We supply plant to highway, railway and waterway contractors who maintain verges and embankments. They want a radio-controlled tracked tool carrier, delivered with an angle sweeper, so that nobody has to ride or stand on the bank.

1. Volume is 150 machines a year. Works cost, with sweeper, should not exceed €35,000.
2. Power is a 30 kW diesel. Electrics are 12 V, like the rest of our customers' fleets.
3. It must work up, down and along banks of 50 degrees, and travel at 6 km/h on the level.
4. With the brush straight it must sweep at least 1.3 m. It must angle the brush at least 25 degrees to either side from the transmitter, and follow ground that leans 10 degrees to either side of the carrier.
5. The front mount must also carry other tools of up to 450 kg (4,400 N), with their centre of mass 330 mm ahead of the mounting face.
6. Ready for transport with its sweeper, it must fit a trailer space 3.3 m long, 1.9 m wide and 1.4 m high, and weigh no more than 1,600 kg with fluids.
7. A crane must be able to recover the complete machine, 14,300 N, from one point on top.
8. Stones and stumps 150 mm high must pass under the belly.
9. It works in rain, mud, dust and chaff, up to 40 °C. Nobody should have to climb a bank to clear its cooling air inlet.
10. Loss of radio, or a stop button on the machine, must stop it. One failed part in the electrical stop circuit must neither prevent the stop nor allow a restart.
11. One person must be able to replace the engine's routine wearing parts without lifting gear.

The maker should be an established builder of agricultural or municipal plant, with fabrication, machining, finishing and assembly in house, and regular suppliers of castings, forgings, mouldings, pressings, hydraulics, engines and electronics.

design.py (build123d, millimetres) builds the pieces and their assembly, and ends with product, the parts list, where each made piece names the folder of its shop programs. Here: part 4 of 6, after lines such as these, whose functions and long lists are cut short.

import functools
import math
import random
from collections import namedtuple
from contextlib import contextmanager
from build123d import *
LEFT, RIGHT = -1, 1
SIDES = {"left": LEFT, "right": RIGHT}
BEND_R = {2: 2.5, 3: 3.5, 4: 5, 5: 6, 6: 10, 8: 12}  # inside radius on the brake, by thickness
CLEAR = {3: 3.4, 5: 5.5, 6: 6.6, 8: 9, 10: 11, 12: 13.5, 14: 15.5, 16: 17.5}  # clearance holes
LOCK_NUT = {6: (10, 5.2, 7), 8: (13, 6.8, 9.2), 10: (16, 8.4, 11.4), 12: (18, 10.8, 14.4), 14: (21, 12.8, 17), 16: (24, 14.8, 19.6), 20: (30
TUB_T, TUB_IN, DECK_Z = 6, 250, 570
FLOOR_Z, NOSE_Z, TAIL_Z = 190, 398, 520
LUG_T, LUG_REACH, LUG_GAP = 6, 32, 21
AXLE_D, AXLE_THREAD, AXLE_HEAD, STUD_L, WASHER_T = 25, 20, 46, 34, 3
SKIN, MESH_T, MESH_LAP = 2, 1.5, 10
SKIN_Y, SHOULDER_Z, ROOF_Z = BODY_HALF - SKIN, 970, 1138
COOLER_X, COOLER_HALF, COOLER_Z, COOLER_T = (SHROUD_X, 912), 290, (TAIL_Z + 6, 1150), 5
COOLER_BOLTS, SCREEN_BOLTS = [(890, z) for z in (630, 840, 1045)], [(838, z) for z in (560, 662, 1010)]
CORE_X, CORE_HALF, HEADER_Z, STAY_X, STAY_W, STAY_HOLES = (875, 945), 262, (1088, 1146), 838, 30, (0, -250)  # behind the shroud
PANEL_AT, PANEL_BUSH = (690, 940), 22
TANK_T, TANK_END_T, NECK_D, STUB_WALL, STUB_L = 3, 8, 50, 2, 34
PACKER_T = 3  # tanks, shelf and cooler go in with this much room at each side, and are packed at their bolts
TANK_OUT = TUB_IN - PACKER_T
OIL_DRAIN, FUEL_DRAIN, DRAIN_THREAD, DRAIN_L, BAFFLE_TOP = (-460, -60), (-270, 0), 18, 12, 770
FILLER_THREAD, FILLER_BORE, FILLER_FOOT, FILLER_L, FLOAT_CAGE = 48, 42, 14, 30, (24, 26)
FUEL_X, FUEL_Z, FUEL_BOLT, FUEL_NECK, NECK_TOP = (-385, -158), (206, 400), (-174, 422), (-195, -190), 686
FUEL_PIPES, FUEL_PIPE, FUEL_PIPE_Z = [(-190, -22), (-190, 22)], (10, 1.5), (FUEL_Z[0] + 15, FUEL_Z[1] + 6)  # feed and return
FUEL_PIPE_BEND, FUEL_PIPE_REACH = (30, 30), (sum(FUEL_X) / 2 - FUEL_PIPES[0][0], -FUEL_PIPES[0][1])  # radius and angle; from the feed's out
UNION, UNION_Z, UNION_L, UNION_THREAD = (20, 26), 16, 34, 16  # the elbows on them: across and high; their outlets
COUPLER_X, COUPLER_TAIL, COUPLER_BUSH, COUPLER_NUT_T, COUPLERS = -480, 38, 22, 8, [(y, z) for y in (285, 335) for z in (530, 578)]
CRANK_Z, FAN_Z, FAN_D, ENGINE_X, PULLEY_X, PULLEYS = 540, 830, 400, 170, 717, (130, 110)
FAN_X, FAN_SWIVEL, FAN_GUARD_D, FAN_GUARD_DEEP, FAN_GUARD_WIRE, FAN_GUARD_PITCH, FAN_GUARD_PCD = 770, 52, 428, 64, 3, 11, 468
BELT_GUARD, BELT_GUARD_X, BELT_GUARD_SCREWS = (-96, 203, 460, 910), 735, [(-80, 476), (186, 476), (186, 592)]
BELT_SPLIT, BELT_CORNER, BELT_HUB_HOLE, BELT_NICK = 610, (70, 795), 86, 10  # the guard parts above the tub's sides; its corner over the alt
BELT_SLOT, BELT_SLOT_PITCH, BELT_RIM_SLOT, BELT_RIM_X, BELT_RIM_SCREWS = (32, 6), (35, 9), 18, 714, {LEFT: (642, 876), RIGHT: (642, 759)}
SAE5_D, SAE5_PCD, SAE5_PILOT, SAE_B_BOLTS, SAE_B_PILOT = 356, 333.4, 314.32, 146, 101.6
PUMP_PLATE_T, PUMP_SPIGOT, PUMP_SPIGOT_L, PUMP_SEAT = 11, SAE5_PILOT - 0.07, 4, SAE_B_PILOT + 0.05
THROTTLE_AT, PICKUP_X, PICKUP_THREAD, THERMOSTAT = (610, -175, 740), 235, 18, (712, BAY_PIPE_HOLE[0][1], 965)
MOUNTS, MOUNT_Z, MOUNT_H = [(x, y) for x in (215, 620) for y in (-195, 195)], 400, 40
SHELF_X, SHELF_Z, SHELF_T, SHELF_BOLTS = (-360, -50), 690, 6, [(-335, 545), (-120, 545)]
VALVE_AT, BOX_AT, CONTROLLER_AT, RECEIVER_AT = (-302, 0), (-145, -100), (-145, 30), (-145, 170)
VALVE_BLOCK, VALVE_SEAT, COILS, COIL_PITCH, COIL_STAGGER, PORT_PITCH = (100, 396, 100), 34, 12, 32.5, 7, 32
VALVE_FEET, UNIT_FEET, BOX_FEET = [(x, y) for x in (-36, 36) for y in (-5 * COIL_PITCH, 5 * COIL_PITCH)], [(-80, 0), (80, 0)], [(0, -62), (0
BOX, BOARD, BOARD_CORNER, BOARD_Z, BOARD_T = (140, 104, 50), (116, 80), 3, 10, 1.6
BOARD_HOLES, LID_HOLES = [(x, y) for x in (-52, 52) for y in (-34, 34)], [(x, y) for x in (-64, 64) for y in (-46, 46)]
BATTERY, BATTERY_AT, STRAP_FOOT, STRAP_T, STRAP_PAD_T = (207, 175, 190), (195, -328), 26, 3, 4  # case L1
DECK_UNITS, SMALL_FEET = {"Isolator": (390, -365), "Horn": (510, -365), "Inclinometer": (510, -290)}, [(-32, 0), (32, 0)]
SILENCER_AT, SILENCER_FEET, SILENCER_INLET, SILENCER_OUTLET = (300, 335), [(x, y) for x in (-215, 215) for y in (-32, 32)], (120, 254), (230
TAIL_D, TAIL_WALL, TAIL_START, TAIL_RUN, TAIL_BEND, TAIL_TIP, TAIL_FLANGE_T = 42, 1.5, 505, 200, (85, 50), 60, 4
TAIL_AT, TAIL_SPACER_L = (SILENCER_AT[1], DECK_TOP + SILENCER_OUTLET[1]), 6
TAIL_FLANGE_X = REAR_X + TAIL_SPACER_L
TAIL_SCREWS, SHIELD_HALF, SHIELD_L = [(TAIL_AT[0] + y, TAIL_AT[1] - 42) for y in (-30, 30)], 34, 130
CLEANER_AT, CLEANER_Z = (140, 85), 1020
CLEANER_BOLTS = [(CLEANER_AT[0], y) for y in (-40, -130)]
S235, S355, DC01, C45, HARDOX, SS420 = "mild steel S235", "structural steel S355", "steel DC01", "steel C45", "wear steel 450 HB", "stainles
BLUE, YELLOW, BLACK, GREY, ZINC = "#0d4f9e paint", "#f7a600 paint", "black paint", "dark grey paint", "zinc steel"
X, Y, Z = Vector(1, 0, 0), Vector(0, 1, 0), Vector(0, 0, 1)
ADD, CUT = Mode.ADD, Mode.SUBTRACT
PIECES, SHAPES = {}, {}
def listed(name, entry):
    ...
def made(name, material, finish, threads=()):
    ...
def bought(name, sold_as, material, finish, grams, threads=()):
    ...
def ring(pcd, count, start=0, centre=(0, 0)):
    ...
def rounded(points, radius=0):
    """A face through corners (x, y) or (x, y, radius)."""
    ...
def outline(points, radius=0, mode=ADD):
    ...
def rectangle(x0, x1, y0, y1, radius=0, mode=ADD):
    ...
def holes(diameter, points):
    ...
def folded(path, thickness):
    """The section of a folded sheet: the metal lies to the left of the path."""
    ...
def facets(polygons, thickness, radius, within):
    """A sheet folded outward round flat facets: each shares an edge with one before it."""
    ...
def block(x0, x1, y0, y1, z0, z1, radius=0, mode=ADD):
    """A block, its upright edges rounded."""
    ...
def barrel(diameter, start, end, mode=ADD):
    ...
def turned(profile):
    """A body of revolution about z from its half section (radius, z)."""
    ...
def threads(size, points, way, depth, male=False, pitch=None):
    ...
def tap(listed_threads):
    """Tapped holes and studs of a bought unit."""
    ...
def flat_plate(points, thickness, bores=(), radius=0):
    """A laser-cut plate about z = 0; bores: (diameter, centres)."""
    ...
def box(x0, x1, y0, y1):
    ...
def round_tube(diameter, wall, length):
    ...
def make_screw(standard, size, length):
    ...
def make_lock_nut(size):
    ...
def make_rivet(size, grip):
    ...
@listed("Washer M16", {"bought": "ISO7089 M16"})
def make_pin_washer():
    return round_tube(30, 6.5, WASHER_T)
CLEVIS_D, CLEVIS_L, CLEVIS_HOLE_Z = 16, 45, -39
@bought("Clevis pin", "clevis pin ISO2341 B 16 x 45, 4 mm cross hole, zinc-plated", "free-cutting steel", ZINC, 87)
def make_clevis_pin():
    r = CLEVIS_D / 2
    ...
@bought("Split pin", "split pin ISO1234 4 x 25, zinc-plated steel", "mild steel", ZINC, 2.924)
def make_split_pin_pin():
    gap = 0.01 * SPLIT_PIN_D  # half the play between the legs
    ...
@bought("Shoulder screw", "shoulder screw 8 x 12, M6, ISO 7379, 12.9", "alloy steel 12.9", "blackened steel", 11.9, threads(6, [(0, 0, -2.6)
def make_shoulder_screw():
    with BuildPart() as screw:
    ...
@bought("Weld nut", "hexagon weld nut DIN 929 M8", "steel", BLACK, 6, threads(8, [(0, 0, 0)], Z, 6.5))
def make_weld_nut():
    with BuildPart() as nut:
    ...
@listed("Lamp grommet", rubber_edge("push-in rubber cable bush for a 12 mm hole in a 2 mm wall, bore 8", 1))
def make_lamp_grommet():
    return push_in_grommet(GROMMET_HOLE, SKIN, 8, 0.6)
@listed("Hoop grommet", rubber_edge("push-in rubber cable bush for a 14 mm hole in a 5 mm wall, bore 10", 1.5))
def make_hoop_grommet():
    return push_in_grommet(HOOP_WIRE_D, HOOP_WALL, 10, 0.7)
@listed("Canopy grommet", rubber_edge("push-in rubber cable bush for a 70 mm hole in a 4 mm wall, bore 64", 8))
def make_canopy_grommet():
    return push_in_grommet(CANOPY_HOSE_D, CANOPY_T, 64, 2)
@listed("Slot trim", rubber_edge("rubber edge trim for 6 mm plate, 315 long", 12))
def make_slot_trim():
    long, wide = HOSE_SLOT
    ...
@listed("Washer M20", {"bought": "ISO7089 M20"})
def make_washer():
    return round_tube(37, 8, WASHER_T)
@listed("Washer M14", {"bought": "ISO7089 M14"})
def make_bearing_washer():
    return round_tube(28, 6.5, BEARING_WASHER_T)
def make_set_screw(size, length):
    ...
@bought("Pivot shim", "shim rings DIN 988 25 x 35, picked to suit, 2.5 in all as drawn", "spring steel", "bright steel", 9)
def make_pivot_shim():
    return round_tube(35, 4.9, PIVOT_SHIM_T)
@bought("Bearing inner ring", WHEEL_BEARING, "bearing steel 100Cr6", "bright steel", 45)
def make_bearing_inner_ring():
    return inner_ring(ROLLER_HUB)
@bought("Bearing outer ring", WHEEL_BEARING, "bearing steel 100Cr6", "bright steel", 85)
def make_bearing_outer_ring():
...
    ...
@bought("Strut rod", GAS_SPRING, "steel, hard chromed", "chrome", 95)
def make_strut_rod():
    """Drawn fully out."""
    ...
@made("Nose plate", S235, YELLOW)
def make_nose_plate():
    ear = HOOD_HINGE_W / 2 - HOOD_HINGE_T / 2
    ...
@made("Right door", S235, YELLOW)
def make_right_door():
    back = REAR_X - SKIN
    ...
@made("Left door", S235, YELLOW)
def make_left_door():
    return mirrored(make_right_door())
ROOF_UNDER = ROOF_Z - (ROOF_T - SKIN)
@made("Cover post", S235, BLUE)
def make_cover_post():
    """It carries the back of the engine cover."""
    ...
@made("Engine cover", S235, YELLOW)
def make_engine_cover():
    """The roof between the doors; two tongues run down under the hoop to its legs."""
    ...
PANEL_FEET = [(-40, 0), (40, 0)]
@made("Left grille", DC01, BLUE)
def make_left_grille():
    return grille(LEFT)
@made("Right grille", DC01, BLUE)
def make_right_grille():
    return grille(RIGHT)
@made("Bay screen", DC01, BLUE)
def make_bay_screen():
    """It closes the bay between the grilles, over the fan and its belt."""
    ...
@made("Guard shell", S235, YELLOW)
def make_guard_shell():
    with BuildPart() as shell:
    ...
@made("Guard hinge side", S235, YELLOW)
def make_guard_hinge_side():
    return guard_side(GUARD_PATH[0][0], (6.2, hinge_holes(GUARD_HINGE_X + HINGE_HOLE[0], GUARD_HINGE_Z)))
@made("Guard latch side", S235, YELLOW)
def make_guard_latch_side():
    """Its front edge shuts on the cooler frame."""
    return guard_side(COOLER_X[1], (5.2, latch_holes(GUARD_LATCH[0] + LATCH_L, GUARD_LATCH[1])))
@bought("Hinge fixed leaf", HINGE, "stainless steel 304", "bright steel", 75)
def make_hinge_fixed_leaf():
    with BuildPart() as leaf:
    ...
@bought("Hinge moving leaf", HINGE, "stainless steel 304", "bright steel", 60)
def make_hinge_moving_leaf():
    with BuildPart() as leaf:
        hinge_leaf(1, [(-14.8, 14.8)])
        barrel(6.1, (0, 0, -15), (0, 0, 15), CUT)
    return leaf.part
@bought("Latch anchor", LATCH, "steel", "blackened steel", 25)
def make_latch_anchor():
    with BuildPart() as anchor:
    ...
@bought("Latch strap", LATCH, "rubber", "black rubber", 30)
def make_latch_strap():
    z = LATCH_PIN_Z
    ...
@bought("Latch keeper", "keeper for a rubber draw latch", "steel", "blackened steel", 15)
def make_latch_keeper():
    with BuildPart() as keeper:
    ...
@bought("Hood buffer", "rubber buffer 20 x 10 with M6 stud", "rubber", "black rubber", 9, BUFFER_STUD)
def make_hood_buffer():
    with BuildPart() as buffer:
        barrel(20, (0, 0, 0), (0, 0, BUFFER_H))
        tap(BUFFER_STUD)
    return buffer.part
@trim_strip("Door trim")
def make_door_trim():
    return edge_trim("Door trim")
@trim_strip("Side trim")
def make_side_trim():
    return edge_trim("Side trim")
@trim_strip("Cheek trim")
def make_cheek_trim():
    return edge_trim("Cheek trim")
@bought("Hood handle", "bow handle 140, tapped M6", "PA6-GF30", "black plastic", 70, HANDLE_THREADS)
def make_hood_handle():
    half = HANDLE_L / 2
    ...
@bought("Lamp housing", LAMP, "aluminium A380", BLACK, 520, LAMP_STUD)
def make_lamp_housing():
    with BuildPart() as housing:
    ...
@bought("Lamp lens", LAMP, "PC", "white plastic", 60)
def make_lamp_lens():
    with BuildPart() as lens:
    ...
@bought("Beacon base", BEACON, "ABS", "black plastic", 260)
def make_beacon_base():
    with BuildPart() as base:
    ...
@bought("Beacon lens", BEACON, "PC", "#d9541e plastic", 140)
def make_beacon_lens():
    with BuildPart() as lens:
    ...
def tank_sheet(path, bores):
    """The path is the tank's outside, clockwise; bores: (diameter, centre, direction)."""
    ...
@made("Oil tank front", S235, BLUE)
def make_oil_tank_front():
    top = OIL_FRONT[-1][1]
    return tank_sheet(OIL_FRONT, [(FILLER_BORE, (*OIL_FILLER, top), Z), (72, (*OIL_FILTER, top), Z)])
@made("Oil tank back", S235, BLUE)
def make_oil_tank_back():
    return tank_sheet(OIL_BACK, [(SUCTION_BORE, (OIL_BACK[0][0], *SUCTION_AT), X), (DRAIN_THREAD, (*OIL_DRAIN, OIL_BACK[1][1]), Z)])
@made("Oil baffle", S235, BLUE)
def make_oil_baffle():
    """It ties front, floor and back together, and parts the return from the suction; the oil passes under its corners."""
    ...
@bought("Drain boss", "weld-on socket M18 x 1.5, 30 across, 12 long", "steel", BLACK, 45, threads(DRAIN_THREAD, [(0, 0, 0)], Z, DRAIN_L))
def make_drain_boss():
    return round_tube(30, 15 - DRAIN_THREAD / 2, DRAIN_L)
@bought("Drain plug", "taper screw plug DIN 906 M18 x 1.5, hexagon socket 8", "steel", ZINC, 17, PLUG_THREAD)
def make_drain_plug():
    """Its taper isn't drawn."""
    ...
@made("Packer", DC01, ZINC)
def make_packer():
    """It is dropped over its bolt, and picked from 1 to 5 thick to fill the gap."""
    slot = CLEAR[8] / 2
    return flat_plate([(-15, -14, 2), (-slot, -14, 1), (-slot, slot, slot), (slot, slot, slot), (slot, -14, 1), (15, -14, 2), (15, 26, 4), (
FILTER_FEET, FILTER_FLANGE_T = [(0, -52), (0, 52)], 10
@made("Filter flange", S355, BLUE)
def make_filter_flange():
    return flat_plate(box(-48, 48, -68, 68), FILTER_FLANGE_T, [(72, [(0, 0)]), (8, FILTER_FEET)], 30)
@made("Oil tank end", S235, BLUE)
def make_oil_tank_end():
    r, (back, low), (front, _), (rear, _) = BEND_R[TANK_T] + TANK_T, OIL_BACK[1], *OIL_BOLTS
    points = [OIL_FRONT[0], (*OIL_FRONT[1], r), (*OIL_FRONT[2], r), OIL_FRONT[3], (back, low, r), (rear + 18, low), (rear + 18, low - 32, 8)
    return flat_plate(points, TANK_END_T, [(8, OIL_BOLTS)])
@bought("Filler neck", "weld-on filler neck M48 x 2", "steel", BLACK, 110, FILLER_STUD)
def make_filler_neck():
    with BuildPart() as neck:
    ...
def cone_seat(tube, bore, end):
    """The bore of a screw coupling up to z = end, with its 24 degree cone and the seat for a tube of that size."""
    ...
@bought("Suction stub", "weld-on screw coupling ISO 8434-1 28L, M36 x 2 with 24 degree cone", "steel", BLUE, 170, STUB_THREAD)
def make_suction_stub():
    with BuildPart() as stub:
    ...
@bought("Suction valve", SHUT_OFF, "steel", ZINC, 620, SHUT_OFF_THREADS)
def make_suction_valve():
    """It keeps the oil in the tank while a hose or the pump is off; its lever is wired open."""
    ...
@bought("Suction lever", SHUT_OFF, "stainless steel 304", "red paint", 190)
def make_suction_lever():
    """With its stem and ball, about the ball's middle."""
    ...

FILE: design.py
@bought("Fuel union", "weld-on elbow coupling ISO 8434-1 10L, M16 x 1.5 with 24 degree cone, socket for a 10 mm tube", "steel", BLACK, 85)
def make_fuel_union():
    """The hose's nut lies behind the tank, where a spanner reaches it."""
    half, high = UNION[0] / 2, UNION[1]
    with BuildPart() as union:
        block(-half, half, -half, half, 0, high, 3)
        barrel(UNION_THREAD - 2.4, (0, 0, UNION_Z), (UNION_L, 0, UNION_Z))
        barrel(UNION_THREAD, (UNION_L - 11, 0, UNION_Z), (UNION_L, 0, UNION_Z))
        add(cone_seat(10, 8, UNION_L).moved(Pos(0, 0, UNION_Z) * Rot(0, 90, 0)), mode=CUT)
        barrel(7, (0, 0, 0), (0, 0, UNION_Z + 5), CUT)
        barrel(FUEL_PIPE[0] + 0.1, (0, 0, 0), (0, 0, FUEL_PIPE_Z[1] - FUEL_Z[1]), CUT)
    return union.part


@made("Coupler plate", S355, BLUE)
def make_coupler_plate():
    return flat_plate([(TANK_OUT, 503), (362, 503, 12), (362, 605, 12), (TANK_OUT, 605)], 10, [(COUPLER_BUSH + 0.5, COUPLERS)])


COUPLER_THREAD = threads(COUPLER_BUSH, [(0, 0, 0)], -Z, COUPLER_TAIL, male=True)


@bought("Hose coupler", "hydraulic screw coupling 1/2 inch, bulkhead M22 x 1.5 with 24 degree cone 15L, 350 bar", "steel", ZINC, 380, COUPLER_THREAD)
def make_hose_coupler():
    with BuildPart() as coupler:
        with BuildSketch():
            RegularPolygon(15, 6, major_radius=False)
        extrude(amount=14)
        turned([(0, 14), (17, 14), (17, 62), (12, 66), (12, 80), (0, 80)])
        tap(COUPLER_THREAD)
        add(Solid.revolve(Plane.XZ * rounded([(0, -COUPLER_TAIL), (8.65, -COUPLER_TAIL), (7.5, 5.4 - COUPLER_TAIL), (7.5, 7 - COUPLER_TAIL), (6, 7 - COUPLER_TAIL), (6, 80), (0, 80)]), 360, Axis.Z), mode=CUT)
    return coupler.part


def thin_nut(size, flats, thick):
    with BuildPart() as nut:
        with BuildSketch():
            RegularPolygon(flats / 2, 6, major_radius=False)
            Circle(size / 2, mode=CUT)
        extrude(amount=thick)
    return nut.part


@bought("Coupler nut", "bulkhead lock nut M22 x 1.5, 30 across flats", "steel", ZINC, 24, threads(COUPLER_BUSH, [(0, 0, 0)], Z, COUPLER_NUT_T))
def make_coupler_nut():
    """It leaves 20 of thread for the hose's fitting."""
    return thin_nut(COUPLER_BUSH, 30, COUPLER_NUT_T)


CAP_THREAD = threads(FILLER_THREAD, [(0, 0, -14)], Z, 14)


@bought("Tank cap", "screw cap M48 x 2 with NBR seal, dipstick, air filter and roll-over valve, whose float shuts the vent under oil or fuel; shut, it lets air in at 0.03 bar and relieves at 0.3 bar", "PA6", "black plastic", 70, CAP_THREAD)
def make_tank_cap():
    """On a steep bank it lies under the tank's level. The float's cage hangs in the neck."""
    with BuildPart() as cap:
        turned([(0, -14), (33, -14), (33, 12, 4), (0, 12)])
        tap(CAP_THREAD)
        barrel(FLOAT_CAGE[0], (0, 0, 0), (0, 0, -FLOAT_CAGE[1]))
    return cap.part


@bought("Return filter", "tank-top return filter 100 L/min, 10 micron, with oil temperature sensor", "aluminium", BLACK, 1600)
def make_return_filter():
    with BuildPart() as body:
        turned([(0, -190), (35, -190), (35, 0), (42, 0), (42, 52, 6), (0, 52)])
        block(-16, 16, -64, 64, 0, 8, 10)
        barrel(32, (0, 0, 28), (62, 0, 28))
        for x, y in FILTER_FEET:
            barrel(CLEAR[8], (x, y, 0), (x, y, 8), CUT)
    return body.part


@made("Fuel tank top", S235, BLACK)
def make_fuel_tank_top():
    (front, back), (low, high) = FUEL_X, FUEL_Z
    return tank_sheet([(front, low + TANK_T), (front, high), (back - TANK_T, high)], [(NECK_D + 0.4, (*FUEL_NECK, high), Z), *((FUEL_PIPE[0] + 0.3, (*pipe, high), Z) for pipe in FUEL_PIPES)])


@made("Fuel tank bottom", S235, BLACK)
def make_fuel_tank_bottom():
    (front, back), (low, high) = FUEL_X, FUEL_Z
    return tank_sheet([(back, high), (back, low), (front, low)], [(DRAIN_THREAD, (*FUEL_DRAIN, low), Z)])


@made("Fuel tank end", S235, BLACK)
def make_fuel_tank_end():
    """The tank stands on its ends: its bottom is 10 clear of the tub's floor, and its drain boss 4 inside the belly."""
    (front, back), low, high, (x, z), r = FUEL_X, FLOOR_Z + TUB_T, FUEL_Z[1], FUEL_BOLT, BEND_R[TANK_T] + TANK_T
    return flat_plate([(front, low, 3), (back, low, 3), (back, z + 16, 8), (x - 16, z + 16, 8), (x - 30, high), (front, high, r)], TANK_END_T, [(8, [FUEL_BOLT])])


@made("Fuel neck", S235, BLACK)
def make_fuel_neck():
    return round_tube(NECK_D, STUB_WALL, NECK_TOP - FUEL_Z[1] + 10)


FUEL_PIPE_TIP = Vector(math.hypot(*FUEL_PIPE_REACH), 0, FUEL_PIPE_Z[0] - FUEL_PIPE_Z[1])
FUEL_PIPE_KNEE = Z * (FUEL_PIPE_TIP.Z + FUEL_PIPE_TIP.X / math.tan(math.radians(FUEL_PIPE_BEND[1])))


@made("Fuel pipe", S235, BLACK)
def make_fuel_pipe():
    """It hangs from the origin, under its union, and slants to the middle of the tank's floor, which stays covered longest on a slope."""
    diameter, wall = FUEL_PIPE
    with BuildPart() as pipe:
        with BuildLine() as path:
            FilletPolyline((0, 0, 0), FUEL_PIPE_KNEE, FUEL_PIPE_TIP, radius=FUEL_PIPE_BEND[0])
        with BuildSketch():
            Circle(diameter / 2)
            Circle(diameter / 2 - wall, mode=CUT)
        sweep(path=path.line)
    return pipe.part


MOUNT_STUDS = threads(10, [(0, 0, MOUNT_H)], Z, 26, male=True) + threads(10, [(0, 0, 0)], -Z, 22, male=True)


@bought("Engine mount", "captive rubber mount 70 x 40 with two M10 studs, 60 Shore, whose steel cup snubs it after 2 mm every way and holds if the rubber tears", "rubber", "black rubber", 520, MOUNT_STUDS)
def make_engine_mount():
    with BuildPart() as mount:
        turned([(0, 0), (35, 0), (35, 12), (39, 12), (39, MOUNT_H, 8), (0, MOUNT_H)])
        tap(MOUNT_STUDS)
    return mount.part


ENGINE = "three-cylinder turbo diesel engine 1.5 L, 30 kW, 112 N m, with a baffled sump and oil pick-ups for continuous work on slopes to 55 degrees, starter, start and glow relays, fuel filter and lift pump, 65 A alternator and SAE 5 housing"
BELL_BOLTS, PUMP_BOLTS, PUMP_TAPS, FOOT_T = ring(SAE5_PCD, 8, 22.5), ring(SAE_B_BOLTS, 2), ring(SAE_B_BOLTS, 4), 10
PICKUP_WAY = Vector(0, -1, 1).normalized()
PICKUP_AT, PICKUP_L = Vector(PICKUP_X, 0, CRANK_Z) + PICKUP_WAY * (SAE5_D / 2 + 2), 36.5
THROTTLE_SCREWS = [Vector(THROTTLE_AT) + X * x for x, _ in SMALL_FEET]


def rim_screws(side):
    return [Vector(BELT_RIM_X, BELT_GUARD[side == RIGHT], z) for z in BELT_RIM_SCREWS[side]]


ENGINE_THREADS = [*threads(10, [(ENGINE_X, y, CRANK_Z + z) for y, z in BELL_BOLTS], X, 24), *threads(6, [(BELT_GUARD_X, y, z) for y, z in BELT_GUARD_SCREWS], -X, 16),
                  *(t for side in SIDES.values() for t in threads(6, rim_screws(side), Y * -side, 14)), *threads(6, THROTTLE_SCREWS, Y, 16), *threads(PICKUP_THREAD, [PICKUP_AT], -PICKUP_WAY, 32)]
BLOCK_X = (ENGINE_X + 90, PULLEY_X - 17)


@bought("Engine", ENGINE, "cast iron", GREY, 128000, ENGINE_THREADS)
def make_engine():
    (front, back), z, foot = BLOCK_X, CRANK_Z, MOUNT_Z + MOUNT_H
    with BuildPart() as engine:
        with BuildSketch(Plane.YZ.offset(front)):  # sump, crankcase, block and head
            half = [(85, 335, 20), (105, 450), (128, 455), (128, 600, 30), (88, 680, 30), (88, 830), (98, 835), (98, 915, 6)]
            outline([*half, *((-p[0], *p[1:]) for p in half[::-1])])
        extrude(amount=back - front)
        block(front + 25, back - 45, -68, 68, 915, 960, 28)  # rocker cover
        barrel(44, (front + 90, 0, 960), (front + 90, 0, 980))
        barrel(SAE5_D, (ENGINE_X, 0, z), (front, 0, z))
        barrel(62, (front + 40, -125, 880), (back - 60, -125, 880))  # inlet manifold
        block(front + 170, back - 30, -175, -88, 680, 800, 14)  # injection pump
        barrel(82, (front + 100, -168, 610), (front + 100, -168, 720))  # oil filter
        block(front + 80, front + 120, -168, -100, 640, 680)
        barrel(58, (front + 40, 122, 865), (back - 80, 122, 865))  # exhaust manifold and turbocharger
        barrel(112, (front + 70, 168, 935), (front + 125, 168, 935))
        barrel(104, (front + 150, 168, 925), (front + 205, 168, 925))
        barrel(50, (front + 30, 168, 930), (front + 235, 168, 930))
        barrel(84, (front, 158, 620), (front + 190, 158, 620))  # starter
        barrel(118, (back - 125, 140, 745), (back, 140, 745))  # alternator
        x, y, top = THERMOSTAT
        block(back - 40, x + 22, y - 22, -50, 915, top - 18, 12)
        barrel(38, (x, y, 915), THERMOSTAT)
        left, right, low, high = BELT_GUARD
        with BuildSketch(Plane.YZ.offset(back - 6)):  # timing plate, slotted beside the block, with the bosses of the belt's guard
            outline([(left - 4, low - 4), (right + 4, low - 4), (right + 4, BELT_CORNER[1] + 2), (BELT_CORNER[0] + 2, high + 4), (left - 4, high + 4)])
            for row in range(BELT_SPLIT + 46, 684, BELT_SLOT_PITCH[1]):
                rectangle(108, right - 8, row, row + BELT_SLOT[1], mode=CUT)
        extrude(amount=6)
        for y, high in BELT_GUARD_SCREWS:
            barrel(16, (back, y, high), (BELT_GUARD_X, y, high))
        for side in SIDES.values():
            for _, y, high in rim_screws(side):
                block(back, BELT_RIM_X + 9, *sorted((y, y - side * 17)), high - 8, high + 8)
        barrel(30, PICKUP_AT, PICKUP_AT - PICKUP_WAY * 10)
        for x, y in MOUNTS:
            block(x - 35, x + 35, *sorted((math.copysign(100, y), y + math.copysign(32, y))), foot, foot + FOOT_T, 8)
            block(x - 35, x + 35, *sorted((math.copysign(100, y), math.copysign(140, y))), foot, foot + 70)
            barrel(CLEAR[10], (x, y, foot), (x, y, foot + FOOT_T), CUT)
        barrel(300, (ENGINE_X, 0, z), (front - 10, 0, z), CUT)
        barrel(SAE5_PILOT, (ENGINE_X, 0, z), (ENGINE_X + 8, 0, z), CUT)
        barrel(50.1, (front - 10, 0, z), (back, 0, z), CUT)
        barrel(30.1, (back - 60, 0, FAN_Z), (back, 0, FAN_Z), CUT)
        barrel(50, (back - 80, 0, FAN_Z), (back - 60, 0, FAN_Z), CUT)
        tap(ENGINE_THREADS)
    return engine.part


@bought("Throttle actuator", "electric governor actuator 12 V 2.5 A for the injection pump's flange, proportional, with a spring return to idle", "aluminium A380", "aluminium", 900)
def make_throttle_actuator():
    with BuildPart() as actuator:
        footed(SMALL_FEET, 6, 8, 26)
        barrel(48, (0, 0, 8), (0, 0, 58))
        block(-10, 10, 0, 34, 32, 52, 2)
    return actuator.part


PICKUP_STUD = threads(PICKUP_THREAD, [(0, 0, 0)], -Z, PICKUP_L, male=True)


@bought("Speed pickup", "magnetic speed pickup M18 x 1.5 for the starter ring's teeth", "stainless steel 304", "bright steel", 90, PICKUP_STUD)
def make_speed_pickup():
    with BuildPart() as pickup:
        with BuildSketch():
            RegularPolygon(12, 6, major_radius=False)
        extrude(amount=8)
        barrel(14, (0, 0, 8), (0, 0, 24))
        tap(PICKUP_STUD)
    return pickup.part


def belt_tray(rims, *corners):
    """A part of the guard, which shuts against the timing plate and so moves with the engine. Its edge passes the corners, and then the runs that have a rim."""
    x, rim = BELT_GUARD_X, BLOCK_X[1] + 1
    face = [*corners, *(p for run in rims for p in run)]
    facets([[(x, *p) for p in face], *([(x, *a), (x, *b), (rim, *b), (rim, *a)] for a, b in rims)], SKIN, BEND_R[SKIN], (rim, 0, sum(z for _, z in face) / len(face)))
    return face


@made("Belt guard", S235, BLACK)
def make_belt_guard():
    """Over the crankshaft's pulley: it comes off backward under the fan's guard, and out below."""
    (left, right, low, _), top, nick = BELT_GUARD, BELT_SPLIT - 1, BELT_NICK
    with BuildPart() as tray:
        belt_tray([[(left, top), (left, low + nick)], [(left + nick, low), (right - nick, low)], [(right, low + nick), (right, top)]])
        pierce(CLEAR[6], [(BELT_GUARD_X, y, z) for y, z in BELT_GUARD_SCREWS], X)
    return tray.part


def belt_screen(side, rims, columns):
    """The screens meet at the fan's hub, and each slides out at its own side with fan and cooler in place. The belt shows through their slots, and the fan draws through them."""
    (long, wide), (step, rise), low, high = BELT_SLOT, BELT_SLOT_PITCH, BELT_SPLIT + 1, BELT_GUARD[3]
    with BuildPart() as tray:
        face = belt_tray(rims, (side, low))
        clear = lambda y, z: math.hypot(y, z - FAN_Z) > BELT_HUB_HOLE / 2 + 4 and all(inside(face, y + side * dy, z + dz) for dy, dz in ((11, 0), (8, 8), (0, 11)))
        centres = [(side * (8 + long / 2 + k * step), z) for k in range(columns) for z in range(low + 10, high, rise)]
        slots = [Solid.extrude(Face.make_rect(long, wide), Z * 4).moved(at((BELT_GUARD_X - 1, y, z), X)) for y, z in centres if all(clear(y + dy, z + dz) for dy in (-long / 2, 0, long / 2) for dz in (-wide / 2, wide / 2))]
        for a, b in ([Vector(BELT_RIM_X, *p) for p in run] for run in rims):
            along = (b - a).normalized()
            seats = [a + along * s for s in range(10, int((b - a).length) - 6, rise)]
            slots += [Solid.extrude(Face.make_rect(BELT_RIM_SLOT, wide), Z * 8).moved(at(seat, X.cross(along), X) * Pos(0, 0, -4)) for seat in seats if all((seat - screw).length > 12 for screw in rim_screws(side))]
        add(slots, mode=CUT)
        pierce(BELT_HUB_HOLE, [(BELT_GUARD_X, 0, FAN_Z)], X)
        pierce(CLEAR[6], rim_screws(side), Y)
    return tray.part


@made("Left belt screen", S235, BLACK)
def make_left_belt_screen():
    left, _, _, high = BELT_GUARD
    return belt_screen(LEFT, [[(left, BELT_SPLIT + 1), (left, high - BELT_NICK)], [(left + BELT_NICK, high), (LEFT, high)]], 2)


@made("Right belt screen", S235, BLACK)
def make_right_belt_screen():
    (_, right, _, high), (y, z) = BELT_GUARD, BELT_CORNER
    nick = (Vector(y, high) - Vector(right, z)).normalized() * BELT_NICK
    slope = [tuple(p)[:2] for p in (Vector(right, z) + nick, Vector(y, high) - nick)]
    return belt_screen(RIGHT, [[(right, BELT_SPLIT + 1), (right, z - BELT_NICK)], slope, [(y - BELT_NICK, high), (RIGHT, high)]], 5)


def pulley(diameter, z):
    barrel(diameter, (PULLEY_X - 12, 0, z), (PULLEY_X + 12, 0, z))
    for x in (PULLEY_X - 12, PULLEY_X + 7):
        barrel(diameter + 18, (x, 0, z), (x + 5, 0, z))


SPLINE = 20


@bought("Crankshaft", ENGINE, "steel", "bright steel", 30000)
def make_crankshaft():
    """With flywheel, flexible coupling and pulley."""
    with BuildPart() as crank:
        barrel(285, (ENGINE_X + 40, 0, CRANK_Z), (BLOCK_X[0] - 10.5, 0, CRANK_Z))
        barrel(120, (ENGINE_X + 6, 0, CRANK_Z), (ENGINE_X + 40, 0, CRANK_Z))
        barrel(50, (ENGINE_X + 40, 0, CRANK_Z), (PULLEY_X, 0, CRANK_Z))
        barrel(70, (BLOCK_X[1] + 0.5, 0, CRANK_Z), (PULLEY_X, 0, CRANK_Z))
        pulley(PULLEYS[0], CRANK_Z)
        half = SPLINE / 2 + 0.03
        block(ENGINE_X, ENGINE_X + 40, -half, half, CRANK_Z - half, CRANK_Z + half, mode=CUT)
    return crank.part

FAN_THREADS = threads(8, [(FAN_X, y, FAN_Z + z) for y, z in ring(56, 4, 45)], -X, 18)


@bought("Fan pulley", ENGINE, "steel", BLACK, 1400, FAN_THREADS)
def make_fan_pulley():
    back = BLOCK_X[1]
    with BuildPart() as hub:
        barrel(49, (back - 79.5, 0, FAN_Z), (back - 60.5, 0, FAN_Z))
        barrel(30, (back - 61, 0, FAN_Z), (PULLEY_X, 0, FAN_Z))
        pulley(PULLEYS[1], FAN_Z)
        barrel(76, (PULLEY_X, 0, FAN_Z), (FAN_X, 0, FAN_Z))
        tap(FAN_THREADS)
    return hub.part


@bought("Fan belt", "V-belt AVX13 x 1000", "rubber", "black rubber", 110)
def make_fan_belt():
    """A new one is worked over the fan's blades with the guards off and the cooler in place."""
    (big, small), reach = (d / 2 for d in PULLEYS), FAN_Z - CRANK_Z
    lean = math.asin((big - small) / reach)
    with BuildPart() as belt:
        with BuildSketch(Plane.YZ.offset(PULLEY_X - 6.5)):
            for more, mode in ((8, ADD), (0, CUT)):
                low, high = ([Vector(0, z) + toward(a) * (r + more) for a in angles] for z, r, angles in ((CRANK_Z, big, (math.pi - lean, -math.pi / 2, lean)), (FAN_Z, small, (lean, math.pi / 2, math.pi - lean))))
                add(Face(Wire([Edge.make_three_point_arc(*low), Edge.make_line(low[2], high[0]), Edge.make_three_point_arc(*high), Edge.make_line(high[2], low[0])])), mode=mode)
        extrude(amount=13)
    return belt.part


@bought("Cooling fan", "reversing-pitch fan 400 mm, 7 blades, 12 V 2 A pitch actuator on a swivel in the hub", "PA6-GF30", "black plastic", 3200)
def make_cooling_fan():
    with BuildPart() as fan:
        blade = Solid.make_box(FAN_D / 2 - 62, 78, 4, Plane((58, -39, -2))).moved(Pos(0, 0, 24) * Rot(28, 0, 0))
        turned([(0, 0), (68, 0), (68, 44), (46, 44), (46, 6), (12, 6), (12, FAN_SWIVEL), (0, FAN_SWIVEL)])
        add([blade.moved(Rot(0, 0, 360 * k / 7)) for k in range(7)])
        for x, y in ring(56, 4, 45):
            barrel(CLEAR[8], (x, y, 0), (x, y, 6), CUT)
    return fan.part


@bought("Fan guard half", "half of a split shroud ring with wire guard, for 400 mm blades", "steel", BLACK, 1500)
def make_fan_guard_half():
    """Its feet lie on z = 0."""
    rim, deep, wire, pitch, eye = FAN_GUARD_D / 2, FAN_GUARD_DEEP, FAN_GUARD_WIRE, FAN_GUARD_PITCH, 52
    with BuildPart() as guard:
        with BuildSketch(Plane.XZ):
            rectangle(rim - 1, rim + 1, 0, deep + 1)
            for r in range(eye, int(rim), pitch):
                rectangle(r, r + wire, deep, deep + wire)
        revolve(axis=Axis.Z)
        spoke = Plane.XZ.offset(-3) * rounded([(eye - 1, deep + 2), (rim, deep + 2), (rim, 0), (rim + 4, 0), (rim + 4, deep + 6), (eye - 1, deep + 6)])
        add([Solid.extrude(spoke, (0, -6, 0)).moved(Rot(0, 0, angle)) for angle in (-78, -45, 0, 45, 78)])
        for angle, (x, y) in zip((-45, 45), ring(FAN_GUARD_PCD, 4, -45)):
            add(Solid.extrude(rounded(box(rim + 2, FAN_GUARD_PCD / 2 + 10, -10, 10), 4), (0, 0, wire)).moved(Rot(0, 0, angle)))
            barrel(CLEAR[5], (x, y, 0), (x, y, wire), CUT)
        block(-FAN_GUARD_D, 4, -FAN_GUARD_D, FAN_GUARD_D, 0, 2 * deep, mode=CUT)
    return guard.part


@made("Pump plate", S355, BLACK)
def make_pump_plate():
    """SAE 5 to SAE B. Its spigot and the pump's seat are cut in one setting, and put the pump within 0.06 of the crankshaft's axis. The flange seats on z = 0."""
    with BuildPart() as plate:
        with BuildSketch():
            Circle(SAE5_D / 2)
            holes(CLEAR[10], BELL_BOLTS)
        extrude(amount=-PUMP_PLATE_T)
        with BuildSketch():
            Circle(PUMP_SPIGOT / 2)
        extrude(amount=PUMP_SPIGOT_L)
        barrel(PUMP_SEAT, (0, 0, -PUMP_PLATE_T), (0, 0, PUMP_SPIGOT_L), CUT)
        tap(threads(12, [(x, y, -PUMP_PLATE_T) for x, y in PUMP_TAPS], Z, PUMP_PLATE_T + PUMP_SPIGOT_L))
    return plate.part


PUMPS = "triple variable piston pump 3 x 24 cm3, two cutting off at 320 bar and one at 175, 12 V proportional solenoids, SAE B, with a 25 bar charge pump and a 5 cm3 gear pump"
PUMP_X = ENGINE_X - PUMP_PLATE_T
PUMP_UNITS = [PUMP_X - 115 - 125 * k for k in range(3)]


@bought("Pump stack", PUMPS, "cast iron", BLACK, 50000)
def make_pump_stack():
    z = CRANK_Z
    with BuildPart() as pumps:
        with BuildSketch(Plane.YZ.offset(PUMP_X).shift_origin((PUMP_X, 0, z))):
            outline([(-88, -16, 14), (0, -66, 55), (88, -16, 14), (88, 16, 14), (0, 66, 55), (-88, 16, 14)])
            holes(CLEAR[12], PUMP_BOLTS)
        extrude(amount=-16)
        barrel(SAE_B_PILOT, (PUMP_X + 9, 0, z), (PUMP_UNITS[-1] - 66, 0, z))
        for x in PUMP_UNITS:
            block(x - 58, x + 58, -58, 58, z - 72, z + 62, 16)
            block(x - 28, x + 28, -34, 34, z + 62, z + 100, 5)  # servo valve and its two solenoids
            barrel(34, (x, -88, z + 82), (x, 88, z + 82))
        block(PUMP_UNITS[-1] - 132, PUMP_UNITS[-1] - 66, -42, 42, z - 52, z + 44, 12)
        barrel(25.1, (PUMP_X + 9, 0, z), (PUMP_X - 70, 0, z), CUT)
        barrel(76, (PUMP_X - 70, 0, z), (PUMP_X - 130, 0, z), CUT)
    return pumps.part


@bought("Pump shaft", PUMPS, "steel", "bright steel", 2500)
def make_pump_shaft():
    with BuildPart() as shaft:
        barrel(75, (PUMP_X - 70.5, 0, CRANK_Z), (PUMP_X - 129.5, 0, CRANK_Z))
        barrel(25, (ENGINE_X + 4, 0, CRANK_Z), (PUMP_X - 71, 0, CRANK_Z))
        block(ENGINE_X + 4, ENGINE_X + 36, -SPLINE / 2, SPLINE / 2, CRANK_Z - SPLINE / 2, CRANK_Z + SPLINE / 2)
    return shaft.part


COOLER_IN, FILLER_X = COOLER_HALF - COOLER_T - PACKER_T, 868
COOLER_THREADS = [t for side in SIDES.values() for t in threads(8, [(x, side * COOLER_IN, z) for x, z in COOLER_BOLTS], Y * -side, 20)]


@bought("Cooler", "aluminium bar-and-plate cooler 520 x 620 x 70, coolant and oil sections, with side rails", "aluminium", BLACK, 19000, COOLER_THREADS)
def make_cooler():
    """Its header and bottom tank reach forward to the shroud, and close a plenum 50 deep over the whole core."""
    (front, back), low, (under, high), shroud = CORE_X, COOLER_Z[0], HEADER_Z, COOLER_X[0] + COOLER_T + 1
    with BuildPart() as cooler:
        block(front, back, -CORE_HALF, CORE_HALF, low, high, 4)
        add([Solid.make_box(back - front, 9, under - 620, Plane((front, y - 4.5, 610))) for y in range(-238, 239, 17)], mode=CUT)  # air ways between the tubes
        for z0, z1 in ((low, 600), HEADER_Z):
            with BuildSketch(Plane.XZ.offset(-CORE_HALF)):
                outline([(shroud, z0, 8), (front + 5, z0), (front + 5, z1), (shroud, z1, 8)])
            extrude(amount=2 * CORE_HALF)
        for side in SIDES.values():
            block(front, COOLER_X[1] - 8, *sorted((side * (CORE_HALF - 5), side * (COOLER_IN - 1))), low, high)
            for x, z in COOLER_BOLTS:
                barrel(24, (x, side * COOLER_IN, z), (x, side * CORE_HALF, z))
        for x, y, z in COOLER_PORTS:
            barrel(38, (shroud + 5, y, z), (x, y, z))
        barrel(40, (FILLER_X, 0, high), (FILLER_X, 0, high + 16))
        barrel(62, (FILLER_X, 0, high + 16), (FILLER_X, 0, high + 34))
        tap(COOLER_THREADS)
    return cooler.part


CLEANER = "dry air cleaner 150 mm with bracket and rain cap"
CLEANER_THREADS = threads(8, [(x, y, ROOF_UNDER) for x, y in CLEANER_BOLTS], -Z, 18)


@bought("Air cleaner", CLEANER, "PP", "black plastic", 2200, CLEANER_THREADS)
def make_air_cleaner():
    x, y = CLEANER_AT
    with BuildPart() as cleaner:
        barrel(150, (x, -190, CLEANER_Z), (x, 140, CLEANER_Z))
        barrel(160, (x, -190, CLEANER_Z), (x, -160, CLEANER_Z))
        barrel(50, (x, 140, CLEANER_Z), (x, 170, CLEANER_Z))
        barrel(60, (x, y, CLEANER_Z), (x, y, ROOF_Z + 32))
        block(x - 22, x + 22, -148, -22, CLEANER_Z, ROOF_UNDER, 6)
        tap(CLEANER_THREADS)
    return cleaner.part


@bought("Rain cap", "rain cap 200 mm with clamp, for a 60 mm stack", "PP", "black plastic", 350)
def make_rain_cap():
    with BuildPart() as cap:
        turned([(30, 0), (34, 0), (34, 22), (94, 22), (94, 8), (98, 8), (98, 36, 12), (0, 40), (0, 26), (30, 26)])
    return cap.part


@bought("Silencer", "lagged exhaust silencer 140 x 380 with spark arrester, and a stainless bellows 120 long at its inlet", "steel", "blackened steel", 7200)
def make_silencer():
    """The bellows takes up the engine's shake."""
    (end, high), (tip, low), elbow = SILENCER_INLET, SILENCER_OUTLET, 60
    with BuildPart() as silencer:
        barrel(140, (-190, 0, 100), (190, 0, 100))
        with BuildLine(Plane.XZ) as neck:
            FilletPolyline((-elbow - 10, 100), (-elbow - 10, high), (end, high), radius=elbow)
        with BuildSketch(Plane((-elbow - 10, 0, 100))):
            Circle(23)
        sweep(path=neck.line)
        for x in range(10, end - 10, 10):
            barrel(62, (x, 0, high), (x + 5, 0, high))
        barrel(TAIL_D - 2 * TAIL_WALL - 0.4, (180, 0, low), (tip, 0, low))
        for x, y in SILENCER_FEET:
            block(*sorted((x * 0.86, x * 0.88)), 0, y * 1.35, 0, 55)
            block(*sorted((x * 0.86, x * 1.05)), 0, y * 1.35, 0, 4)
            barrel(CLEAR[6], (x, y, 0), (x, y, 4), CUT)
    return silencer.part


@made("Tailpipe", S235, BLACK)
def make_tailpipe():
    """It slips over the silencer's outlet, and blows down behind the track motor."""
    (radius, angle), start = TAIL_BEND, Vector(TAIL_START, *TAIL_AT)
    corner = start + X * (TAIL_RUN + radius * math.tan(math.radians(angle / 2)))
    tip = corner + X.rotate(Axis.Y, angle) * (TAIL_TIP + radius * math.tan(math.radians(angle / 2)))
    with BuildPart() as pipe:
        with BuildLine() as path:
            FilletPolyline(start, corner, tip, radius=radius)
        with BuildSketch(Plane(start, z_dir=X)):
            Circle(TAIL_D / 2)
            Circle(TAIL_D / 2 - TAIL_WALL, mode=CUT)
        sweep(path=path.line)
    return pipe.part


@made("Tailpipe flange", S235, BLACK)
def make_tailpipe_flange():
    y, z = TAIL_AT
    return flat_plate(box(y - 39, y + 39, z - 54, z + SHIELD_HALF + 4), TAIL_FLANGE_T, [(TAIL_D + 0.4, [TAIL_AT]), (CLEAR[6], TAIL_SCREWS)], 6)


@bought("Ceramic spacer", "steatite spacer 14 x 6.4 x 6", "ceramic", "white plastic", 2)
def make_ceramic_spacer():
    """It keeps the tailpipe's heat from the wing."""
    return round_tube(14, 3.8, TAIL_SPACER_L)


@made("Heat shield", S235, BLACK)
def make_heat_shield():
    """It keeps hands and grass off the pipe, and is open below."""
    y, z = TAIL_AT
    with BuildPart() as shield:
        with BuildSketch(Plane.YZ.offset(TAIL_FLANGE_X + TAIL_FLANGE_T)):
            folded([(y + SHIELD_HALF, z - 26), (y + SHIELD_HALF, z + SHIELD_HALF), (y - SHIELD_HALF, z + SHIELD_HALF), (y - SHIELD_HALF, z - 26)], SKIN)
        extrude(amount=SHIELD_L)
    return shield.part


@made("Equipment shelf", S235, BLUE)
def make_equipment_shelf():
    (front, back), low = SHELF_X, SHELF_BOLTS[0][1] - 18
    seats = [(8, [(VALVE_AT[0] + x, VALVE_AT[1] + y) for x, y in VALVE_FEET]), (6, [(cx + x, cy + y) for (cx, cy), feet in ((BOX_AT, BOX_FEET), (CONTROLLER_AT, UNIT_FEET), (RECEIVER_AT, UNIT_FEET)) for x, y in feet]), (56, [FUEL_NECK])]
    with BuildPart() as shelf:
        with BuildSketch(Plane.YZ.offset(front)):
            folded([(TANK_OUT, low), (TANK_OUT, SHELF_Z), (-TANK_OUT, SHELF_Z), (-TANK_OUT, low)], SHELF_T)
        extrude(amount=back - front)
        with BuildSketch(Plane.XY.offset(SHELF_Z)):
            for diameter, points in seats:
                with Locations(*points):
                    Circle(diameter / 2)
        extrude(amount=-SHELF_T, mode=CUT)
        for side in SIDES.values():
            tap(threads(6, [(x, side * TANK_OUT, z) for x, z in SHELF_BOLTS], Y * -side, SHELF_T))
    return shelf.part


def footed(feet, hole, thick, half):
    """The flange of a unit that is screwed down."""
    (x0, y0), (x1, y1) = feet
    block(x0 - (half if x0 == x1 else 10), x1 + (half if x0 == x1 else 10), y0 - (half if y0 == y1 else 10), y1 + (half if y0 == y1 else 10), 0, thick, 6)
    for x, y in feet:
        barrel(CLEAR[hole], (x, y, 0), (x, y, thick), CUT)


VALVES = ("hydraulic manifold with twelve 12 V 1.5 A coils: a proportional three-way flow regulator 0 to 13 L/min, which unloads the pump when off; lift up, down and float, left and right widening "
          "out and in, slew left and right, two three-way brake valves in series; 180 bar relief, lock valves, a lowering brake valve on the lift, a 60 bar shock and make-up valve from each slew port to tank, "
          "pressure sensor, nine G1/4 ports at each end")
CARTRIDGES = [(-34, k * 2 * COIL_PITCH) for k in (-1.5, -0.5, 0.5, 1.5)]  # relief, lowering brake and the two shock valves
COIL_AT, COIL_H = [((-1) ** k * COIL_STAGGER, (k - (COILS - 1) / 2) * COIL_PITCH) for k in range(COILS)], 55
VALVE_PORTS = [(x * PORT_PITCH, VALVE_BLOCK[2] / 2 + z * PORT_PITCH) for x in (-1, 0, 1) for z in (-1, 0, 1)]


@bought("Valve block", VALVES, "aluminium", "aluminium", 17000)
def make_valve_block():
    """Its ports face sideways, where a spanner reaches them with the hood raised."""
    x, y, high = VALVE_BLOCK[0] / 2, VALVE_BLOCK[1] / 2, VALVE_BLOCK[2]
    with BuildPart() as valves:
        block(-x, x, -y, y, 0, high, 3)
        for across, along in COIL_AT:
            barrel(34, (across, along, high), (across, along, high + COIL_H))
            block(across + 14, across + 34, along - 9, along + 9, high + 20, high + 45, 2)
        with BuildSketch(Plane.XY.offset(high)):
            with Locations(*CARTRIDGES):
                RegularPolygon(11, 6, major_radius=False)
        extrude(amount=12)
        for px, py in CARTRIDGES:
            barrel(14, (px, py, high), (px, py, high + 34))
        for px, pz in VALVE_PORTS:
            for side in SIDES.values():
                barrel(21, (px, side * y, pz), (px, side * (y - 1), pz), CUT)
        for px, py in VALVE_FEET:
            barrel(CLEAR[8], (px, py, 0), (px, py, VALVE_SEAT), CUT)
            barrel(15, (px, py, VALVE_SEAT), (px, py, high), CUT)
    return valves.part


def sealed_unit(high):
    with BuildPart() as unit:
        footed(UNIT_FEET, 6, 5, 56)
        block(-68, 68, -56, 56, 5, high, 10)
        for y in (-28, 28):
            block(20, 56, y - 20, y + 20, high, high + 18, 4)  # keyed sockets
    return unit.part


@bought("Controller", "sealed mobile machine controller 12 V, CAN, 32 outputs of 4 A in three groups with their own supply pins, 12 inputs", "aluminium", "aluminium", 1100)
def make_controller():
    return sealed_unit(42)


@bought("Radio receiver", "safety radio receiver 434 MHz, 12 V, CAN, two stop contacts, aerial socket", "PA6-GF30", "grey plastic", 1200)
def make_radio_receiver():
    return sealed_unit(64)


BOX_UNIT = "flanged enclosure 140 x 104 x 56, IP65"
BOX_THREADS = threads(3, [(x, y, BOARD_Z) for x, y in BOARD_HOLES], -Z, 7) + threads(3, [(x, y, BOX[2]) for x, y in LID_HOLES], -Z, 12)
BOX_GLANDS = [(BOX[0] / 2, y, 22) for y in (-27, 0, 27)]


@bought("Relay box", BOX_UNIT, "PC", "grey plastic", 180, BOX_THREADS)
def make_relay_box():
    x, y, high = BOX[0] / 2, BOX[1] / 2, BOX[2]
    with BuildPart() as case:
        footed(BOX_FEET, 6, 3, 20)
        block(-x, x, -y, y, 0, high, 6)
        block(3 - x, x - 3, 3 - y, y - 3, 3, high, 3, CUT)
        for px, py in LID_HOLES:
            barrel(9, (px, py, 3), (px, py, high))
        for px, py in BOARD_HOLES:
            barrel(7, (px, py, 3), (px, py, BOARD_Z))
        for gx, gy, gz in BOX_GLANDS:
            barrel(20, (gx - 1, gy, gz), (gx + 14, gy, gz))
            barrel(13, (gx - 4, gy, gz), (gx + 14, gy, gz), CUT)
        tap(BOX_THREADS)
    return case.part


@bought("Relay box lid", "lid with gasket for an enclosure 140 x 104", "PC", "grey plastic", 70)
def make_relay_box_lid():
    return flat_plate(box(-BOX[0] / 2, BOX[0] / 2, -BOX[1] / 2, BOX[1] / 2), 4, [(CLEAR[3], LID_HOLES)], 6)


@made("Stop relay board", "FR4", "green")
def make_stop_relay_board():
    with BuildPart() as board:
        with BuildSketch():
            RectangleRounded(*BOARD, BOARD_CORNER)
            holes(3.2, BOARD_HOLES)
        extrude(amount=BOARD_T)
    return board.part


BATTERY_POSTS = [(x, 55, BATTERY[2] + 16) for x in (-75, 75)]


@bought("Battery", "leak-proof AGM starter battery 12 V 44 Ah, case L1, with post covers", "PP", "black plastic", 12000)
def make_battery():
    with BuildPart() as battery:
        block(-BATTERY[0] / 2, BATTERY[0] / 2, -BATTERY[1] / 2, BATTERY[1] / 2, 0, BATTERY[2], 6)
        for x, y, z in BATTERY_POSTS:
            barrel(18, (x, y, BATTERY[2]), (x, y, z))
    return battery.part


@made("Battery tray", S235, BLUE)
def make_battery_tray():
    y = BATTERY[1] / 2 + BEND_R[SKIN] + SKIN
    with BuildPart() as tray:
        with BuildSketch(Plane.YZ.offset(-BATTERY[0] / 2)):
            folded([(-y, 25), (-y, 0), (y, 0), (y, 25)], SKIN)
        extrude(amount=BATTERY[0])
    return tray.part


STRAP_W, STRAP_IN = 40, BATTERY[0] / 2 + STRAP_PAD_T
STRAP_HALF = [(STRAP_IN, BATTERY[2] + SKIN + STRAP_PAD_T), (STRAP_IN, 0), (BATTERY[0] / 2 + STRAP_FOOT + 4, 0)]
STRAP_PATH = [*((-x, z) for x, z in STRAP_HALF[::-1]), *STRAP_HALF]


@made("Battery strap", S235, BLACK)
def make_battery_strap():
    with BuildPart() as strap:
        with BuildSketch(Plane.XZ.offset(-STRAP_W / 2)):
            folded(STRAP_PATH, STRAP_T)
        extrude(amount=STRAP_W)
        pierce(CLEAR[6], [(bolt, 0, 0) for bolt in STRAP_BOLTS], Z)
    return strap.part


@bought("Strap pad", "self-adhesive EPDM pad 180 x 40 x 5", "rubber", "black rubber", 40)
def make_strap_pad():
    return flat_plate(box(-90, 90, -STRAP_W / 2, STRAP_W / 2), STRAP_PAD_T)


@bought("Isolator", "battery isolator switch 12 V 250 A with a 20 A fuse for each of two branches", "PA6-GF30", "red plastic", 300)
def make_isolator():
    with BuildPart() as switch:
        footed(SMALL_FEET, 6, 5, 24)
        barrel(44, (0, 0, 5), (0, 0, 52))
        block(-6, 6, -24, 24, 52, 72, 3)
    return switch.part


@bought("Horn", "electric horn 12 V 4 A", "steel", BLACK, 280)
def make_horn():
    with BuildPart() as horn:
        footed(SMALL_FEET, 6, 5, 14)
        block(-12, 12, -6, 6, 5, 40)
        barrel(90, (0, -16, 72), (0, 16, 72))
    return horn.part


@bought("Inclinometer", "two-axis inclinometer 12 V, CAN", "PA6-GF30", "black plastic", 120)
def make_inclinometer():
    with BuildPart() as sensor:
        footed(SMALL_FEET, 6, 5, 22)
        block(-20, 20, -22, 22, 5, 30, 4)
    return sensor.part


PANEL_THREADS = threads(6, [(x, y, 0) for x, y in PANEL_FEET], Z, 14)


@bought("Key panel", "engine key panel 12 V with start switch and hour meter", "ABS", "black plastic", 450, PANEL_THREADS)
def make_key_panel():
    with BuildPart() as panel:
        block(-55, 55, -55, 55, 0, 45, 8)
        barrel(26, (-22, -22, 45), (-22, -22, 54))
        barrel(48, (18, 20, 45), (18, 20, 49))
        tap(PANEL_THREADS)
    return panel.part


STOP_BUTTON = "emergency stop button 22 mm, 40 mm mushroom, two NC contacts, 12 V 6 A, IP67"
BUSH_THREAD = threads(PANEL_BUSH, [(0, 0, 0)], -Z, 16, male=True)


@bought("Stop button", STOP_BUTTON, "PA6", "red plastic", 90, BUSH_THREAD)
def make_stop_button():
    with BuildPart() as button:
        turned([(0, -45), (10, -45), (10, 0), (15, 0), (15, 8), (10, 8), (10, 20), (20, 20), (20, 32, 6), (0, 34)])
        tap(BUSH_THREAD)
    return button.part


@bought("Aerial", "stub aerial 434 MHz, 85 high, with M22 x 1.5 bush, gasket and coaxial socket", "TPE", "black plastic", 70, BUSH_THREAD)
def make_aerial():
    """The engine cover is its ground plane."""
    with BuildPart() as aerial:
        turned([(0, 0), (16, 0), (16, 10), (8, 20), (6.5, 85, 5), (0, 85)])
        tap(BUSH_THREAD)
    return aerial.part


@bought("Button nut", "panel nut M22 x 1.5", "PA6", "black plastic", 4, threads(PANEL_BUSH, [(0, 0, 0)], Z, 6))
def make_button_nut():
    return thin_nut(PANEL_BUSH, 27, 6)


# ---------------------------------------------------------------- how it goes together: each copy's place, body, joins and step
# Welds are MAG fillet welds, made in jigs before the powder coat; those of the tanks are leak-tested.
# Screws in tapped holes are set with medium threadlocker; those of track motors and sprockets are class 10.9. Pins, bushes and slides are greased.

PLACES, BODIES, JOINS, JOINTS, STOPS, LOOPS, COUPLES, DRIVES = {}, {"chassis": []}, [], [], [], [], [], []
BENCHES, BODY = [[]], ["chassis"]  # the steps of the group in hand, and the body that new copies belong to
HERE = Location()


def at(point, axis=Z, x=None):
    """A place whose z is that axis."""
    return Plane(point, x_dir=x if x is not None else X if abs(Vector(axis).X) < 0.9 else Y, z_dir=axis).location


def side_view(y):
    return at((0, y, 0), -Y)


def front_view(x):
    return at((x, 0, 0), X, Y)


def copy(piece, place, body=None):
    PLACES.setdefault(piece, []).append(place)
    name = f"{piece}-{len(PLACES[piece])}"
    BODIES.setdefault(body or BODY[-1], []).append(name)
    return name


def put(copies, way=None, travel=0, **more):
    BENCHES[-1].append({"put": list(copies), **({"from": list(way), "travel": travel} if way is not None else {}), **more})
    return copies


def fit(piece, place, way=None, travel=300, body=None, **joins):
    """Puts one copy on, and joins it (weld=[...], glue=[...])."""
    name, = put([copy(piece, place, body)], way, travel)
    JOINS.extend([name, other, how] for how, others in joins.items() for other in others)
    return name


@contextmanager
def moving(body):
    BODY.append(body)
    yield
    BODY.pop()


@contextmanager
def aside(group, way=None, travel=0, body=None, **more):
    """A group that is built on the bench and then put on."""
    BENCHES.append([])
    with moving(body or BODY[-1]):
        yield
    steps = BENCHES.pop()
    BENCHES[-1].append({"group": group, "steps": steps})
    put(["@" + group], way, travel, **more)

def standard(name, sold_as, function, *sizes):
    if name not in PIECES:
        listed(name, {"bought": sold_as, "finish": ZINC})(functools.partial(function, *sizes))
    return name


def screws(kind, size, length, points, way, then=None):
    """way: from the work toward the heads; then: the rest of the way out, where that isn't free."""
    name = standard(f"{dict(ISO4017='Bolt', ISO4762='Cap screw', ISO7380='Button screw', ISO7045='Pan screw', ISO10642='Countersunk screw')[kind]} M{size}x{length}", f"{kind} M{size}x{length}", make_screw, kind, size, length)
    copies = [copy(name, at(p, way)) for p in points]
    return put(copies, way, length + 2) if then is None else put(copies, path=[list(way * (length + 2)), list(then)])


def nuts(size, points, way, travel=None, comes=None, **path):
    name = standard(f"Lock nut M{size}", f"ISO7040 M{size}", make_lock_nut, size)
    return put([copy(name, at(p, way)) for p in points], None if path else comes or way, travel or LOCK_NUT[size][2] + 10, **path)


def set_screw(size, length, tip, way):
    name = standard(f"Set screw M{size}x{length}", f"ISO4026 M{size}x{length}", make_set_screw, size, length)
    fit(name, at(tip + way * length, way), way, length + 5)


def rivets(size, grip, points, way):
    name = standard(f"Rivet {size}x{grip}", f"RIVET {size}x{grip}", make_rivet, size, grip)
    return put([copy(name, at(p, way)) for p in points], way, 20)


def joint(name, kind, on, moves, point, axis, travel=None, **more):
    JOINTS.append({"name": name, "type": kind, "on": on, "moves": moves, "at": list(point), "axis": list(axis), **({"range": list(travel)} if travel else {}), **more})


def stop(name, value, *between):
    STOPS.append({"joint": name, "at": value, "between": list(between)})


def drive(name, by, rated, peak, speed, brake=True):
    DRIVES.append({"joint": name, "by": list(by), "rated": rated, "peak": peak, "speed": speed, "brake": brake})


def ram_lugs(piece, pin, along, out, onto):
    """Two lugs that stand out from a face, about a pin."""
    return [fit(piece, at(Vector(pin) + along * (way * (LUG_GAP + LUG_T) / 2), along, out), out, 60, weld=[onto]) for way in (-1, 1)]


def clevis(pin, along, free):
    """free: the side from which washer and split pin come."""
    head = at(Vector(pin) + along * (LUG_GAP / 2 + LUG_T), along, free.cross(along))
    name = fit("Clevis pin", head, along, CLEVIS_L + 3)
    put([copy("Washer M16", head * Pos(0, 0, -LUG_GAP - 2 * LUG_T - WASHER_T))], path=[list(along * -12), list(free * 100)])
    fit("Split pin", head * Pos(0, CLEVIS_D / 2, CLEVIS_HOLE_Z) * Rot(-90, 0, 0), free, 40, stake=[name])
